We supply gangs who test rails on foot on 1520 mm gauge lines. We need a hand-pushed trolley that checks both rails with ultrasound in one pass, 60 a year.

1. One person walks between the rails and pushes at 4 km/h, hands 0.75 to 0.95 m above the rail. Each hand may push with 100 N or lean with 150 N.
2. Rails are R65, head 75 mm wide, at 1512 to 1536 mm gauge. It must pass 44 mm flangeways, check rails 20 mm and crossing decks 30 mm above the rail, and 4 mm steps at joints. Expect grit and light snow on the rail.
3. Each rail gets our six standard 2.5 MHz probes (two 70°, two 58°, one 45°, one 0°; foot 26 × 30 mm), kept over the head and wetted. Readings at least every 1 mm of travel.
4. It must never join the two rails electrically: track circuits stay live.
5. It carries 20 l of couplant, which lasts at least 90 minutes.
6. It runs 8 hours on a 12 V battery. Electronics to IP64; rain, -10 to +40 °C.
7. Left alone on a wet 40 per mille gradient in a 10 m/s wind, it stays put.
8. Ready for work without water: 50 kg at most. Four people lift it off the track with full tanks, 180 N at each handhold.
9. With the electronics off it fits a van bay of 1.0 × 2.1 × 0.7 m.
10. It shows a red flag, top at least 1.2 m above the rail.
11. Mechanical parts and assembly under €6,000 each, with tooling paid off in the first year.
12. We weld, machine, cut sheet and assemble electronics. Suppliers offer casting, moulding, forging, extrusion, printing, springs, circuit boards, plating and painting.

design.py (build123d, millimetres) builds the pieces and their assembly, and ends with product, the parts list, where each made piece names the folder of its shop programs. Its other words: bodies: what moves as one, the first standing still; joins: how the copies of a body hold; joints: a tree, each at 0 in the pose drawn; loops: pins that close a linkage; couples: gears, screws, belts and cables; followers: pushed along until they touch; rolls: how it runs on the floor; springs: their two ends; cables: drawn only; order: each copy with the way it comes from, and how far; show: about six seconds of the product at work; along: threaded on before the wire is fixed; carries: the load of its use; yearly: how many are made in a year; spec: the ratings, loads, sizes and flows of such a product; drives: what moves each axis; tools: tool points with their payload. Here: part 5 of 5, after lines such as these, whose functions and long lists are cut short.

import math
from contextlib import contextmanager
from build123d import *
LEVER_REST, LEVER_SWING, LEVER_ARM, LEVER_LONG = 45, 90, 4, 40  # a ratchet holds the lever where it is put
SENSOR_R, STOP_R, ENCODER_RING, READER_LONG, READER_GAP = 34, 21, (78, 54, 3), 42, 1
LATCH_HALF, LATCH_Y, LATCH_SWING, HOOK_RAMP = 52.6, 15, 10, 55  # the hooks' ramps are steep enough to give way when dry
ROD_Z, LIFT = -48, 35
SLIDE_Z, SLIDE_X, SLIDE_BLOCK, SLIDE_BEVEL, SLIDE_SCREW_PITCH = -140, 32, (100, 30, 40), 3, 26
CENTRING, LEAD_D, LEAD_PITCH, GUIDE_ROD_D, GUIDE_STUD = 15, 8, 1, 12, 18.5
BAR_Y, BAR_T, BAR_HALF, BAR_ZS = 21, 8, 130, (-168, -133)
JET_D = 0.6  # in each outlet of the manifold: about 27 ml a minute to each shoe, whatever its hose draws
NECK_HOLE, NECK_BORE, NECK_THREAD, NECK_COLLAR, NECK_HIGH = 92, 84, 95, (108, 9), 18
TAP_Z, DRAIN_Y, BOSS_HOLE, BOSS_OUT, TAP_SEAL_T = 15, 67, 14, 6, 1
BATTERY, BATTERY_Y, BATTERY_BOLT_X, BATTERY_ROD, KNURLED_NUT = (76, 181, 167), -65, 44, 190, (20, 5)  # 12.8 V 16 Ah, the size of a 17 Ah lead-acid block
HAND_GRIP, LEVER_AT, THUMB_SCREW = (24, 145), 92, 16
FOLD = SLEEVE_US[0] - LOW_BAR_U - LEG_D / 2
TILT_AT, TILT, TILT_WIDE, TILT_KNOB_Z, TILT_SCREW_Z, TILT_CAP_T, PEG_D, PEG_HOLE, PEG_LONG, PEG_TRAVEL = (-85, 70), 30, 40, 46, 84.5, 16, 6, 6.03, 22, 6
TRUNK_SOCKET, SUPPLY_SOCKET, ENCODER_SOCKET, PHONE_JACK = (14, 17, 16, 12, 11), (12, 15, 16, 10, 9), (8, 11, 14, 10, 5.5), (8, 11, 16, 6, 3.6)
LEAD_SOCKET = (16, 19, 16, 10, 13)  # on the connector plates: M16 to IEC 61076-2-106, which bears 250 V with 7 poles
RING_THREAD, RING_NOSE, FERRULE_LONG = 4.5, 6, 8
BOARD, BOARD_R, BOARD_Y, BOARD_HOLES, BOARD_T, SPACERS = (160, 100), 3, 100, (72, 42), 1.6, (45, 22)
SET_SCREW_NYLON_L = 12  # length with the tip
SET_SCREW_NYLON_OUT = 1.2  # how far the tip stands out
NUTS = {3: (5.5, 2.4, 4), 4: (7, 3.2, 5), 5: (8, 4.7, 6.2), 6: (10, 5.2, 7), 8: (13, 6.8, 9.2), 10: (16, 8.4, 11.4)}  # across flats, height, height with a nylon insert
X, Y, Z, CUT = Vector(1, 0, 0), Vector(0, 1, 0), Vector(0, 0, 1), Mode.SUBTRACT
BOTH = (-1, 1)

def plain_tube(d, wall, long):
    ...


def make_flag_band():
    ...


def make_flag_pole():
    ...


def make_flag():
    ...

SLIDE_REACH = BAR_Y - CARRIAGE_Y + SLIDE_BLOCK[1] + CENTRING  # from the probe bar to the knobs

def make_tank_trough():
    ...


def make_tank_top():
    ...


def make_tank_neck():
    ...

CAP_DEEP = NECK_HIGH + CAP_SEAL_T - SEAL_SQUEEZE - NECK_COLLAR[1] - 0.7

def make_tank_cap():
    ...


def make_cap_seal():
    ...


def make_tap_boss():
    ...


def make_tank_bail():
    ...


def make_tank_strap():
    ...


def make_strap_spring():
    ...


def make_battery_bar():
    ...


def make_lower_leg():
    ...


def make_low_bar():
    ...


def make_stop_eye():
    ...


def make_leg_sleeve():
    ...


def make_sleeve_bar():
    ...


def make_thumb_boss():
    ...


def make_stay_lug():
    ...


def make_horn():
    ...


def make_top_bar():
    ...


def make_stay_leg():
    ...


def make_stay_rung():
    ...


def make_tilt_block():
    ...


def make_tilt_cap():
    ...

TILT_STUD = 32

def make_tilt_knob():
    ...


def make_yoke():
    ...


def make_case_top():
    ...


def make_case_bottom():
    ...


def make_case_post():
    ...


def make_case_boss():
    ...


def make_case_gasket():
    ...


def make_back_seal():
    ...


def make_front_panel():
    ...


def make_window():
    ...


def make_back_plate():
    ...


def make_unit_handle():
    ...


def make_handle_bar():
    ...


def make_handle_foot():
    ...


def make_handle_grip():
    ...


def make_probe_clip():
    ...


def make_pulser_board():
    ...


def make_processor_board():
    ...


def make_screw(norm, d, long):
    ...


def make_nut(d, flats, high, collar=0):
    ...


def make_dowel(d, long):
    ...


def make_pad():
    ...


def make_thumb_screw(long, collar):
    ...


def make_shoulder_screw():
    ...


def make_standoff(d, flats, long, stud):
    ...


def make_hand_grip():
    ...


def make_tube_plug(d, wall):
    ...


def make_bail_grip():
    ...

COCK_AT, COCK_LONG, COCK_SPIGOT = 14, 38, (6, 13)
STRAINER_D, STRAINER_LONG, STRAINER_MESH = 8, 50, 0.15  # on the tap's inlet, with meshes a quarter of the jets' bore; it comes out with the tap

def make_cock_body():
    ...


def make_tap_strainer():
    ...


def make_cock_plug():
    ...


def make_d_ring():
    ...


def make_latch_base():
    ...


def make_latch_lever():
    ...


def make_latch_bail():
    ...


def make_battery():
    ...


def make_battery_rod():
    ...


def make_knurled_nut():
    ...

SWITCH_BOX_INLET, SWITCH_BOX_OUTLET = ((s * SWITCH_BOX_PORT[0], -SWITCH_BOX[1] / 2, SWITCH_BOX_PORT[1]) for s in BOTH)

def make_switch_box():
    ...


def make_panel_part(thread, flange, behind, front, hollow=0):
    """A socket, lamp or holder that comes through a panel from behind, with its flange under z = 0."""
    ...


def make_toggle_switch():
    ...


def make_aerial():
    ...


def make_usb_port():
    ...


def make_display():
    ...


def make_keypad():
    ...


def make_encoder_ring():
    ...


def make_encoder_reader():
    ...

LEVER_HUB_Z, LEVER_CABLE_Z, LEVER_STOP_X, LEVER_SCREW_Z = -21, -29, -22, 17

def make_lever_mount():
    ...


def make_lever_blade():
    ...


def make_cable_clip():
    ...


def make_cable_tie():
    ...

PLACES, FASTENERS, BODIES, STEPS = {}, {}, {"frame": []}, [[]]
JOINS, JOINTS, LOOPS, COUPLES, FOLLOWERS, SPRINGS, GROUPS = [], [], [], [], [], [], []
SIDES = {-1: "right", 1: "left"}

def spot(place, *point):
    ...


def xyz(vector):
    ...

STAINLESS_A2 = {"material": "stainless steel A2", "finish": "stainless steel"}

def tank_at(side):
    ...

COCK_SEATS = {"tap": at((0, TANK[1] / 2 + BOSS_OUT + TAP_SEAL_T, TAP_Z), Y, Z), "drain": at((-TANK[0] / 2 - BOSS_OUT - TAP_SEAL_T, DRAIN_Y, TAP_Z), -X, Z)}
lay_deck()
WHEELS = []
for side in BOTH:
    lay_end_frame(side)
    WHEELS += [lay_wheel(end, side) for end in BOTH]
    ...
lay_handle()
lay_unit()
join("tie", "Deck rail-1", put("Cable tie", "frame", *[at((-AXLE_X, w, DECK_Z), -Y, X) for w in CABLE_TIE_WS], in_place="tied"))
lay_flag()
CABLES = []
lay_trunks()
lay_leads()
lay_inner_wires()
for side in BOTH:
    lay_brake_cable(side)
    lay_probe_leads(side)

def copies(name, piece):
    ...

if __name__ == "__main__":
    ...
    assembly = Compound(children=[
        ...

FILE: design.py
        *copies("Latch base", make_latch_base()),  # Latch base
        *copies("Latch lever", make_latch_lever()),  # Latch lever
        *copies("Latch bail", make_latch_bail()),  # Latch bail
        *copies("Tank trough", make_tank_trough()),  # Tank trough
        *copies("Tank top", make_tank_top()),  # Tank top
        *copies("Tank neck", make_tank_neck()),  # Tank neck
        *copies("Tap boss", make_tap_boss()),  # Tap boss
        *copies("Tap seal", plain_tube(13.5, 1.7, TAP_SEAL_T)),  # Tap seal
        *copies("Cock body", make_cock_body()),  # Cock body
        *copies("Cock plug", make_cock_plug()),  # Cock plug
        *copies("Tap strainer", make_tap_strainer()),  # Tap strainer
        *copies("Cap seal", make_cap_seal()),  # Cap seal
        *copies("Tank cap", make_tank_cap()),  # Tank cap
        *copies("Tank bail", make_tank_bail()),  # Tank bail
        *copies("Bail grip", make_bail_grip()),  # Bail grip
        *copies("Shoulder screw", make_shoulder_screw()),  # Shoulder screw
        *copies("Strap ring", make_d_ring()),  # Strap ring
        *copies("Strap spring", make_strap_spring()),  # Strap spring
        *copies("Tank strap", make_tank_strap()),  # Tank strap
        *copies("Encoder ring", make_encoder_ring()),  # Encoder ring
        *copies("Encoder reader", make_encoder_reader()),  # Encoder reader
        *copies("Battery", make_battery()),  # Battery
        *copies("Battery bar", make_battery_bar()),  # Battery bar
        *copies("Battery rod", make_battery_rod()),  # Battery rod
        *copies("Knurled nut", make_knurled_nut()),  # Knurled nut
        *copies("Switching unit", make_switch_box()),  # Switching unit
        *copies("Lower leg", make_lower_leg()),  # Lower leg
        *copies("Low bar", make_low_bar()),  # Low bar
        *copies("Sleeve bar", make_sleeve_bar()),  # Sleeve bar
        *copies("Leg sleeve", make_leg_sleeve()),  # Leg sleeve
        *copies("Horn", make_horn()),  # Horn
        *copies("Top bar", make_top_bar()),  # Top bar
        *copies("Stay lug", make_stay_lug()),  # Stay lug
        *copies("Thumb boss", make_thumb_boss()),  # Thumb boss
        *copies("Tilt peg", make_dowel(PEG_D, PEG_LONG)),  # Tilt peg
        *copies("Stop eye", make_stop_eye()),  # Stop eye
        *copies("Pan screw M4x30", make_screw("ISO7045", 4, 30)),  # Pan screw M4x30
        *copies("Tube plug 16x2", make_tube_plug(16, 2)),  # Tube plug 16x2
        *copies("Leg thumb screw", make_thumb_screw(THUMB_SCREW, 0)),  # Leg thumb screw
        *copies("Tube plug 18x2", make_tube_plug(18, 2)),  # Tube plug 18x2
        *copies("Lever mount", make_lever_mount()),  # Lever mount
        *copies("Lever blade", make_lever_blade()),  # Lever blade
        *copies("Cap screw M4x12", make_screw("ISO4762", 4, 12)),  # Cap screw M4x12
        *copies("Hand grip", make_hand_grip()),  # Hand grip
        *copies("Cable clip", make_cable_clip()),  # Cable clip
        *copies("Bolt M6x35", make_screw("ISO4017", 6, 35)),  # Bolt M6x35
        *copies("Stay rung", make_stay_rung()),  # Stay rung
        *copies("Stay leg", make_stay_leg()),  # Stay leg
        *copies("Tube plug 16x1.5", make_tube_plug(16, 1.5)),  # Tube plug 16x1.5
        *copies("Wave washer", plain_tube(12, 2.8, 0.5)),  # Wave washer
        *copies("Bolt M6x30", make_screw("ISO4017", 6, 30)),  # Bolt M6x30
        *copies("Tilt block", make_tilt_block()),  # Tilt block
        *copies("Yoke", make_yoke()),  # Yoke
        *copies("Yoke pad", make_pad()),  # Yoke pad
        *copies("Button screw M5x12", make_screw("ISO7380", 5, 12)),  # Button screw M5x12
        *copies("Tilt cap", make_tilt_cap()),  # Tilt cap
        *copies("Cap screw M5x30", make_screw("ISO4762", 5, 30)),  # Cap screw M5x30
        *copies("Tilt knob", make_tilt_knob()),  # Tilt knob
        *copies("Case top", make_case_top()),  # Case top
        *copies("Case bottom", make_case_bottom()),  # Case bottom
        *copies("Case post", make_case_post()),  # Case post
        *copies("Case boss", make_case_boss()),  # Case boss
        *copies("GPS aerial", make_aerial()),  # GPS aerial
        *copies("Probe clip", make_probe_clip()),  # Probe clip
        *copies("Sealing screw M3x10", make_screw("ISO7045", 3, 10)),  # Sealing screw M3x10
        *copies("Sealing screw M3x16", make_screw("ISO7045", 3, 16)),  # Sealing screw M3x16
        *copies("Lock nut M3", make_nut(3, *NUTS[3])),  # Lock nut M3
        *copies("Case gasket", make_case_gasket()),  # Case gasket
        *copies("Back seal", make_back_seal()),  # Back seal
        *copies("Front panel", make_front_panel()),  # Front panel
        *copies("Display", make_display()),  # Display
        *copies("Window", make_window()),  # Window
        *copies("Keypad", make_keypad()),  # Keypad
        *copies("Countersunk screw M3x12", make_screw("ISO10642", 3, 12)),  # Countersunk screw M3x12
        *copies("Back plate", make_back_plate()),  # Back plate
        *copies("Supply socket", make_panel_part(*SUPPLY_SOCKET)),  # Supply socket
        *copies("Encoder socket", make_panel_part(*ENCODER_SOCKET)),  # Encoder socket
        *copies("Phone jack", make_panel_part(*PHONE_JACK)),  # Phone jack
        *copies("Panel nut M8", make_nut(8, 10, 2)),  # Panel nut M8
        *copies("BNC socket", make_panel_part(9.5, 12.7, 12, 16, 8)),  # BNC socket
        *copies("Panel nut BNC", make_nut(9.5, 12.7, 2.5)),  # Panel nut BNC
        *copies("Fuse holder", make_panel_part(12, 15, 28, 14)),  # Fuse holder
        *copies("Power switch", make_toggle_switch()),  # Power switch
        *copies("Panel nut M6", make_nut(6, 8, 2)),  # Panel nut M6
        *copies("Lamp", make_panel_part(6, 8, 12, 7)),  # Lamp
        *copies("USB port", make_usb_port()),  # USB port
        *copies("Sealing screw M3x6", make_screw("ISO7045", 3, 6)),  # Sealing screw M3x6
        *copies("Handle bar", make_handle_bar()),  # Handle bar
        *copies("Handle foot", make_handle_foot()),  # Handle foot
        *copies("Sealing screw M4x10", make_screw("ISO7045", 4, 10)),  # Sealing screw M4x10
        *copies("Unit handle", make_unit_handle()),  # Unit handle
        *copies("Handle grip", make_handle_grip()),  # Handle grip
        *copies("Board spacer", make_standoff(3, 5.5, SPACERS[0], 0)),  # Board spacer
        *copies("Sealing screw M3x8", make_screw("ISO7045", 3, 8)),  # Sealing screw M3x8
        *copies("Pulser board", make_pulser_board()),  # Pulser board
        *copies("Board standoff", make_standoff(3, 5.5, SPACERS[1], 8)),  # Board standoff
        *copies("Processor board", make_processor_board()),  # Processor board
        *copies("Pan screw M3x6", make_screw("ISO7045", 3, 6)),  # Pan screw M3x6
        *copies("Unit thumb screw", make_thumb_screw(THUMB_SCREW, 7.5)),  # Unit thumb screw
        *copies("Cable tie", make_cable_tie()),  # Cable tie
        *copies("Flag pole", make_flag_pole()),  # Flag pole
        *copies("Flag band", make_flag_band()),  # Flag band
        *copies("Flag", make_flag()),  # Flag
    ])


def made(material, finish, *names, **more):
    return {name: {"folder": name.lower().replace(" ", "_"), "material": material, "finish": finish, **more} for name in names}


def bought(what, material, finish, grams, *threads, **more):
    return {"bought": what, "material": material, "finish": finish, "grams": grams, **({"threads": list(threads)} if threads else {}), **more}


def connector(socket_name, ring_name, kind, what, socket, pitch, grams):
    """A panel socket, and the three parts of the plug that mates with it."""
    thread, front, plug = socket[0], socket[3], f"circular plug {what}, IP67, with boot"
    return {socket_name: bought(f"circular panel socket {what}, IP67", "brass", "nickel", grams, male(thread, pitch, 0, front)),
            ring_name: bought(plug, "brass", "nickel", grams, female(thread, pitch, front - RING_THREAD, front)),
            f"{kind} plug boot": bought(plug, "PVC", "black plastic", grams / 2),
            f"{kind} plug ferrule": bought(plug, "brass", "brass", grams / 8)}


def male(d, pitch, start, end):
    return {"male": True, "d": d, "pitch": pitch, "from": [0, 0, start], "to": [0, 0, end]}


def female(d, pitch, start, end):
    return {"male": False, "d": d, "pitch": pitch, "from": [0, 0, start] if isinstance(start, (int, float)) else list(start), "to": [0, 0, end] if isinstance(end, (int, float)) else list(end)}


BLACK, ORANGE, STEEL, ALLOY, SHEET_ALLOY, STAINLESS = "black paint", "#f2620f paint", "mild steel S235", "aluminium 6061-T6", "aluminium 5052-H32", "stainless steel 304"
LATCH, HINGE = "toggle latch 40 x 15, wire bail, zinc steel, 200 N", "butt hinge 40 x 25 x 1, steel, 2 screws a leaf, 4 kg a pair"
COCK, LEVER = "plug cock M10 x 1, 3 mm bore, tail for 4 mm hose", "self-holding ratchet thumb lever for 18 mm tube, 6.3 mm cable pull, 250 N"
DRAG = "set screw with nylon tip M5 x 12, socket 2.5"

PIECES = {
    **made(STEEL, BLACK, "Front tube", "Rear tube", "End beam", "Stringer", "Gusset", "Outer leg", "Inner leg", "Deck rail", "Side rail", "Box rail", "Stay rail", "Front socket",
           "Rear socket", "Post", "Centre tube", "Tie bar", "Tie lug", "Tie strut", "Rear tie", "Pivot lug", "Guard hoop", "Strap hook", "Flag socket", "Flag socket floor", "Flag cheek", "Inner scraper arm",
           "Outer scraper arm", "Scraper bridge", "Tank stop", "Low bar", "Stop eye", "Leg sleeve", "Sleeve bar", "Thumb boss", "Stay lug", "Top bar", "Stay leg", "Stay rung"),
    **made("structural steel S355", BLACK, "Horn", "Lower leg", "Tank bail"),
    **made("steel DC01", BLACK, "Deck plate"),
    **made(STEEL, "zinc steel", "Flange ring", "Brake barrel", "Brake plate", "Brake stud", "Battery bar", "Skid"),
    **made("steel DC01", "zinc steel", "Carrier bracket", "Lift catch", "Catch tongue", "Carriage", "Skid bracket", "Probe holder", "Holder clip"),
    **made("structural steel S355", "zinc steel", "Swing frame"),
    **made("steel C45", "zinc steel", "Axle"),
    **made(STAINLESS, "stainless steel", "Swing pin", "Lift rod", "Trunnion", "Probe shoe", "Unit handle", "Grip pin"),
    **made(STAINLESS, "stainless steel", "Guide rod", threads=[male(8, 1.25, BAR_T / 2, GUIDE_STUD)]),
    **made(STAINLESS, "stainless steel", "Lead screw", threads=[male(LEAD_D, LEAD_PITCH, 2 - SLIDE_REACH, 0)]),
    **made(ALLOY, "aluminium", "Tilt knob", threads=[male(8, 1.25, -TILT_STUD, -4)]),
    **made(ALLOY, "aluminium", "Grip core", "Crush sleeve", "Distance sleeve", "Outer spacer", "Inner spacer", "Journal", "Probe bar", "Handle bar", "Handle foot"),
    **made(ALLOY, "aluminium", "Slide block", threads=[female(LEAD_D, LEAD_PITCH, (-SLIDE_X, 0, 0), (-SLIDE_X, -SLIDE_BLOCK[1], 0))]),
    **made(ALLOY, "black anodised aluminium", "Brake drum", "Brake lever", "Manifold"),
    **made(ALLOY, BLACK, "Top entry case", "End entry case", "Tilt cap", "Tap boss"),
    **made(ALLOY, BLACK, "Tilt block", threads=[female(8, 1.25, (0, TILT_AT[0] + 1, TILT_KNOB_Z), (0, TILT_AT[0] + 19, TILT_KNOB_Z))]),
    **made(ALLOY, BLACK, "Tank neck", threads=[male(NECK_THREAD, 2, NECK_COLLAR[1] + 2.5, NECK_HIGH)]),
    **made(ALLOY, ORANGE, "Case post", "Case boss"),
    **made(SHEET_ALLOY, BLACK, "Tank trough", "Tank top", "Box floor", "Box front", "Box back", "Box lid", "Lid end", "Latch packer", "Hinge packer", "Mux lid", "Yoke", "Hub cap", "Blade clamp"),
    **made(SHEET_ALLOY, ORANGE, "Case top", "Case bottom", "Front panel", "Back plate"),
    **made("PA6", "black plastic", "Wheel"),
    **made(ALLOY, "black anodised aluminium", "Tank cap", threads=[female(NECK_THREAD, 2, 0, CAP_DEEP - 3)]),  # of the neck's alloy, so that the thread keeps its play in frost
    **made("acetal (POM)", "black plastic", "Guide bush"),
    **made("phenolic laminate", "#6e2f22 plastic", "Front bush", "Rear bush", "Bolt sleeve", "Rear bolt sleeve", "Brake plunger", "Cable insulator", "Cap strip"),
    **made("phenolic laminate", "#c8671c plastic", "Connector plate"),
    **made("PA12", "black plastic", "Handle grip", "Probe clip"),
    **made("acrylic", "clear", "Window"),
    **made("rubber NBR", "black rubber", "Scraper blade", "Friction washer"),
    **made("rubber NBR", "dark grey rubber", "Brake pad"),  # nitrile-bonded friction lining
    **made("rubber EPDM", "black rubber", "Cap seal", "Case gasket", "Mux gasket", "Mux lid gasket"),
    **made("foam", "dark grey foam", "Probe nest", "Lid seal"),
    **made("foam", "#e0560f foam", "Back seal"),  # closed-cell silicone sponge
    **made("fabric", "black fabric", "Tank strap"),
    **made("fabric", "#d41c30 fabric", "Flag"),
    **made("pine", "#d0201c paint", "Flag pole"),
    **made(STAINLESS, "stainless steel", "Brake spring", "Swing spring", "Catch spring", "Probe spring", "Strap spring"),
    **made("stainless spring steel 301", "stainless steel", "Probe leaf", flexible=True),

    **made("FR4", "green", "Mux board", "Pulser board", "Processor board"),
    **FASTENERS,
    "Battery rod": {"bought": f"ROD M5x{BATTERY_ROD}", **STAINLESS_A2},
    "Nut M4": {"bought": "ISO4032 M4", **STAINLESS_A2},
    "Washer M6": {"bought": "ISO7089 M6", **STAINLESS_A2},
    "Large washer M5": bought("large washer ISO 7093 M5, 15 x 1.2, A2", "stainless steel", "stainless steel", 1.5),
    "Wave washer": {"bought": "DIN137 M6", **STAINLESS_A2},
    "Washer M10": {"bought": "ISO7089 M10", **STAINLESS_A2},
    "E-clip": {"bought": "DIN6799 5", **STAINLESS_A2},
    "Tilt peg": {"bought": f"ISO2338 {PEG_D}x{PEG_LONG}"},
    "Nut M5": {"bought": "ISO4032 M5", **STAINLESS_A2},
    "Lock nut M8": {"bought": "ISO10511 M8", **STAINLESS_A2},
    "Yoke pad": {"bought": "FOOT 12x4"},
    "Rivet nut": bought("blind rivet nut M4 with flat head, as set in a 2 mm wall", "zinc steel", "zinc steel", 1.4, female(4, 0.7, -5.5, -10)),
    "Drag screw": bought(DRAG, "steel, 45H", "black steel", 1.17, male(5, 0.8, SET_SCREW_NYLON_OUT, SET_SCREW_NYLON_L)),
    "Drag tip": bought(DRAG, "PA66", "white nylon", 0.012),
    "Tap seal": bought("flat sealing ring DIN 7603 10 x 13.5 x 1, vulcanised fibre", "phenolic laminate", "#8a3324 plastic", 0.1),
    "Bearing inner ring": {"bought": "BEARING 6001"},
    "Bearing outer ring": {"bought": "BEARING 6001"},
    "Panel nut M12": bought("panel nut M12 x 1", "brass", "nickel", 2, female(12, 1, 0, 2.5)),
    "Panel nut M14": bought("panel nut M14 x 1", "brass", "nickel", 2.2, female(14, 1, 0, 2.5)),
    "Panel nut M16": bought("panel nut M16 x 0.75", "brass", "nickel", 1.8, female(16, 0.75, 0, 2.5)),
    "Panel nut M8": bought("panel nut M8 x 1", "brass", "nickel", 0.7, female(8, 1, 0, 2)),
    "Knurled nut": bought("flat knurled nut M5, 20 x 5", "stainless steel", "stainless steel", 11, female(5, 0.8, 0, KNURLED_NUT[1])),
    "Round spacer": bought("round spacer M3 x 4, bore 3.2, outside 6, nylon", "PA6", "natural white nylon", 0.09),
    "Panel nut BNC": bought("panel nut 3/8-32 UNEF", "brass", "nickel", 1.5, female(9.5, 0.8, 0, 2.5)),
    "Panel nut M6": bought("panel nut M6 x 0.75", "brass", "nickel", 0.6, female(6, 0.75, 0, 2)),
    "Leg thumb screw": bought("knurled thumb screw DIN 653 M5 x 16", "stainless steel", "stainless steel", 12, male(5, 0.8, 0, -THUMB_SCREW)),
    "Unit thumb screw": bought("knurled thumb screw DIN 464 M5 x 16", "stainless steel", "stainless steel", 16, male(5, 0.8, 0, -THUMB_SCREW)),
    "Shoulder screw": bought("shoulder screw 5 x 6, M4", "stainless steel", "stainless steel", 3.4, male(4, 0.7, 0, -8)),
    "Low head screw": bought("socket screw M3 x 10 with an ultra-low head, A2", "stainless steel", "stainless steel", 0.6, male(3, 0.5, 0, -10)),
    "Flag band": bought("rubber ring 25 x 2", "rubber", "black rubber", 0.3),
    "Board spacer": bought("hexagon standoff M3 x 45, female", "brass", "brass", 9, female(3, 0.5, 0, 9), female(3, 0.5, SPACERS[0], SPACERS[0] - 9)),
    "Board standoff": bought("hexagon standoff M3 x 22, male-female", "brass", "brass", 5, male(3, 0.5, 0, -8), female(3, 0.5, SPACERS[1], SPACERS[1] - 9)),
    "Carrying grip": bought("rubber grip 16 x 124", "rubber", "black rubber", 36),
    "Hand grip": bought("rubber grip 18 x 145, closed end", "rubber", "black rubber", 35),
    "Bail grip": bought("bail grip 10 x 70", "rubber", "black rubber", 5),
    "Grommet": bought("blind rubber grommet 12 x 1.5", "rubber", "light grey rubber", 1),
    "Lead grommet": bought("sealing rubber grommet 12 x 1.5, for a 5 mm lead", "rubber", "light grey rubber", 1),
    "Hose barb": bought("hose barb M5 with sealing ring, for 4 mm hose", "brass", "nickel", 3, male(5, 0.8, 0, -4.5)),
    "Jet barb": bought(f"hose barb M5 with sealing ring and {JET_D} mm jet, for 4 mm hose", "brass", "nickel", 3, male(5, 0.8, 0, -4.5)),
    "Cable adjuster": bought("bowden cable adjuster M5", "brass", "nickel", 3.7, male(5, 0.8, 0, -10)),
    "Cock body": bought(COCK, "brass", "brass", 20, male(10, 1, 0, -7)),
    "Cock plug": bought(COCK, "brass", "brass", 11),
    "Tap strainer": bought(f"push-on tap strainer {STRAINER_D} x {STRAINER_LONG}, gauze of {STRAINER_MESH} mm", "PA6", "white nylon", 1),
    "Strap ring": bought("D-ring 25 x 3", "stainless steel", "stainless steel", 5),
    "Latch base": bought(LATCH, "zinc steel", "zinc steel", 1.8),
    "Latch lever": bought(LATCH, "zinc steel", "zinc steel", 2.5),
    "Latch bail": bought(LATCH, "zinc steel", "zinc steel", 1.1),
    "Catch plate": bought("hooked keeper 15 x 10 for a wire bail", "zinc steel", "zinc steel", 1.1),
    "Hinge box leaf": bought(HINGE, "zinc steel", "zinc steel", 6.3),
    "Hinge lid leaf": bought(HINGE, "zinc steel", "zinc steel", 4.5),
    "Lever mount": bought(LEVER, "aluminium", BLACK, 28, female(4, 0.7, (0, -0.75, LEVER_SCREW_Z), (0, -5, LEVER_SCREW_Z))),
    "Lever blade": bought(LEVER, "aluminium", BLACK, 9),
    "Cable clip": bought("snap-on cable guide for 18 mm tube", "PA6", "black plastic", 1.5),
    "Cable tie": bought("UV-stabilised black nylon cable tie, 4.8 wide and 200 long, as closed round tube and lead", "PA66", "black plastic", 1.45),
    "Battery": bought("lithium iron phosphate battery 12.8 V 16 Ah with protection circuit, 181 x 76 x 167", "ABS", "dark grey plastic", 2500),
    "Switching unit": bought("battery switch box 12 V with 5 A fuse, low-voltage cut-off, battery socket and charging socket, IP65", "ABS", "grey plastic", 160,
                             {"male": True, "d": SUPPLY_SOCKET[0], "pitch": 1, "from": list(SWITCH_BOX_INLET), "to": xyz(Vector(SWITCH_BOX_INLET) - Y * SUPPLY_SOCKET[3])}),
    "Probe 0": bought("ultrasonic rail probe 2.5 MHz, 0 degrees, twin crystal, for web and foot, keyed foot 26 x 30 under a shoulder", "acrylic", "black plastic", 45),
    "Probe 45": bought("ultrasonic rail probe 2.5 MHz, 45 degrees, a crystal each way, for bolt holes, keyed foot 26 x 30 under a shoulder", "acrylic", "black plastic", 45),
    "Probe 58": bought("ultrasonic rail probe 2.5 MHz, 58 degrees, two crystals skewed 34 degrees to the head's corners, keyed foot 26 x 30 under a shoulder", "acrylic", "black plastic", 45),
    "Probe 70": bought("ultrasonic rail probe 2.5 MHz, 70 degrees, three crystals across the head, keyed foot 26 x 30 under a shoulder", "acrylic", "black plastic", 45),
    "Hand probe": bought("ultrasonic hand probe 2.5 MHz", "acrylic", "black plastic", 35),
    "Encoder ring": bought("magnetic pole ring 78 x 54 x 3, 64 poles", "ferrite", "dark grey plastic", 28),
    "Encoder reader": bought("magnetic encoder reader M12 x 1, 16 counts a pole, quadrature, 5 V, IP67", "brass", "nickel", 25, male(12, 1, 0, READER_LONG)),
    **connector("Socket", "Plug ring", "Lead", "M16 x 0.75, IEC 61076-2-106, 7 poles, 250 V", LEAD_SOCKET, 0.75, 18),
    **connector("Trunk socket", "Trunk plug ring", "Trunk", "M14 x 1, 12 poles, 250 V", TRUNK_SOCKET, 1, 16),
    **connector("Supply socket", "Supply plug ring", "Supply", "M12 x 1, T-coded, 4 poles, 63 V 12 A", SUPPLY_SOCKET, 1, 12),
    **connector("Encoder socket", "Encoder plug ring", "Encoder", "M8 x 1, 4 poles, 30 V", ENCODER_SOCKET, 1, 4),
    "Phone jack": bought("headphone jack 3.5 mm, M8 x 1 bush, IP67", "brass", "nickel", 4, male(8, 1, 0, PHONE_JACK[3])),
    "BNC socket": bought("BNC bulkhead socket 50 ohm, IP67", "brass", "nickel", 9, male(9.5, 0.8, 0, 7)),
    "Fuse holder": bought("panel fuse holder with 5 A fuse, IP67", "PA6", "black plastic", 7, male(12, 1, 0, 8)),
    "Power switch": bought("toggle switch 28 V 5 A, IP67", "brass", "nickel", 5, male(6, 0.75, 0, 8)),
    "Lamp": bought("panel LED lamp 12 V 0.1 W, IP67", "brass", "nickel", 2, male(6, 0.75, 0, 6)),
    "USB port": bought("USB panel port with plated flap, IP67", "PA6", "nickel", 14, *[female(3, 0.5, (0, s * 14, 0), (0, s * 14, 5)) for s in BOTH]),
    "GPS aerial": bought("GPS aerial, M12 stud, IP67", "ABS", "black plastic", 45, male(12, 1, 0, -10)),
    "Display": bought("TFT display 7 inch, 800 x 480, 5 V 2.5 W", "glass", "#1c2a44 plastic", 160),
    "Keypad": bought("membrane keypad, 38 keys", "PET", "#202430 plastic", 70),
}

product = {
    "name": "Hand-pushed two-rail ultrasonic flaw detector trolley",
    "yearly": 60,
    "pieces": PIECES,
    "bodies": BODIES,
    "joins": JOINS,
    "joints": JOINTS,
    "loops": LOOPS,
    "couples": COUPLES,
    "springs": SPRINGS,
    "followers": FOLLOWERS,
    "drives": [],  # pushed by hand
    "tools": [{"on": f"Probe shoe-{k}", "at": xyz(PLACES["Probe shoe"][k - 1].position), "payload_kg": 0.1} for k in (2, 5)],  # two probes in a shoe
    "cables": CABLES,
    "rolls": {"along": [1, 0, 0], "wheels": WHEELS},
    "order": GROUPS + STEPS[0],
    "show": [
        {"move": {"tilt": 20, "right centring knob": 1800, "left centring knob": 1800, "right tap": 90, "left tap": 90}, "seconds": 1},
        {"move": {"right brake lever": LEVER_SWING, "left brake lever": LEVER_SWING}, "seconds": 0.5},
        {"move": {"roll": 300, "right swing": 2, "left swing": -1}, "seconds": 1, "steady": True},
        {"move": {"roll": 600, "right swing": 0, "left swing": 0}, "seconds": 1, "steady": True},
        {"move": {"right brake lever": 0, "left brake lever": 0, "right tap": 0, "left tap": 0, "right catch": LATCH_SWING, "left catch": LATCH_SWING}, "seconds": 0.3},
        {"move": {"right lift": LIFT, "left lift": LIFT, "tilt": 0}, "seconds": 0.7},
        {"move": {"right catch": 0, "left catch": 0, "fold": FOLD}, "seconds": 1.5},
    ],
    "carries": [{"on": [f"Tank trough-{k}"], "newtons": 100} for k in (1, 2)],  # 10 l of couplant in each tank
    "spec": {
        "grams": 50000, "volts": 12, "watts": 17, "ip": 64, "run_hours": 8,
        "work": [{"drive": f"{label} centring knob", "by": "finger", "out": f"{label} centring", "travel": 2 * CENTRING, "newtons": 50} for label in SIDES.values()],
        "loads": [*[{"on": f"Hand grip-{k}", "newtons": newtons, "way": push} for k in (1, 2) for newtons, push in ((100, [1, 0, 0]), (150, [0, 0, -1]))], *[{"joint": f"{end} {label} grip", "newtons": 180} for end in ("front", "rear") for label in SIDES.values()]],
        "flows": [{"of": "water", "bar": 0.05, "in": xyz(spot(tank_at(side) * COCK_SEATS["tap"], 0, 0, -6)), "out": xyz(spot(tank_at(side) * COCK_SEATS["tap"], 0, 0, COCK_LONG - 1)),
                   "open": {f"{label} tap": 90}, "shut": {f"{label} tap": 0}, "bore": 3} for side, label in SIDES.items()],
    },
}
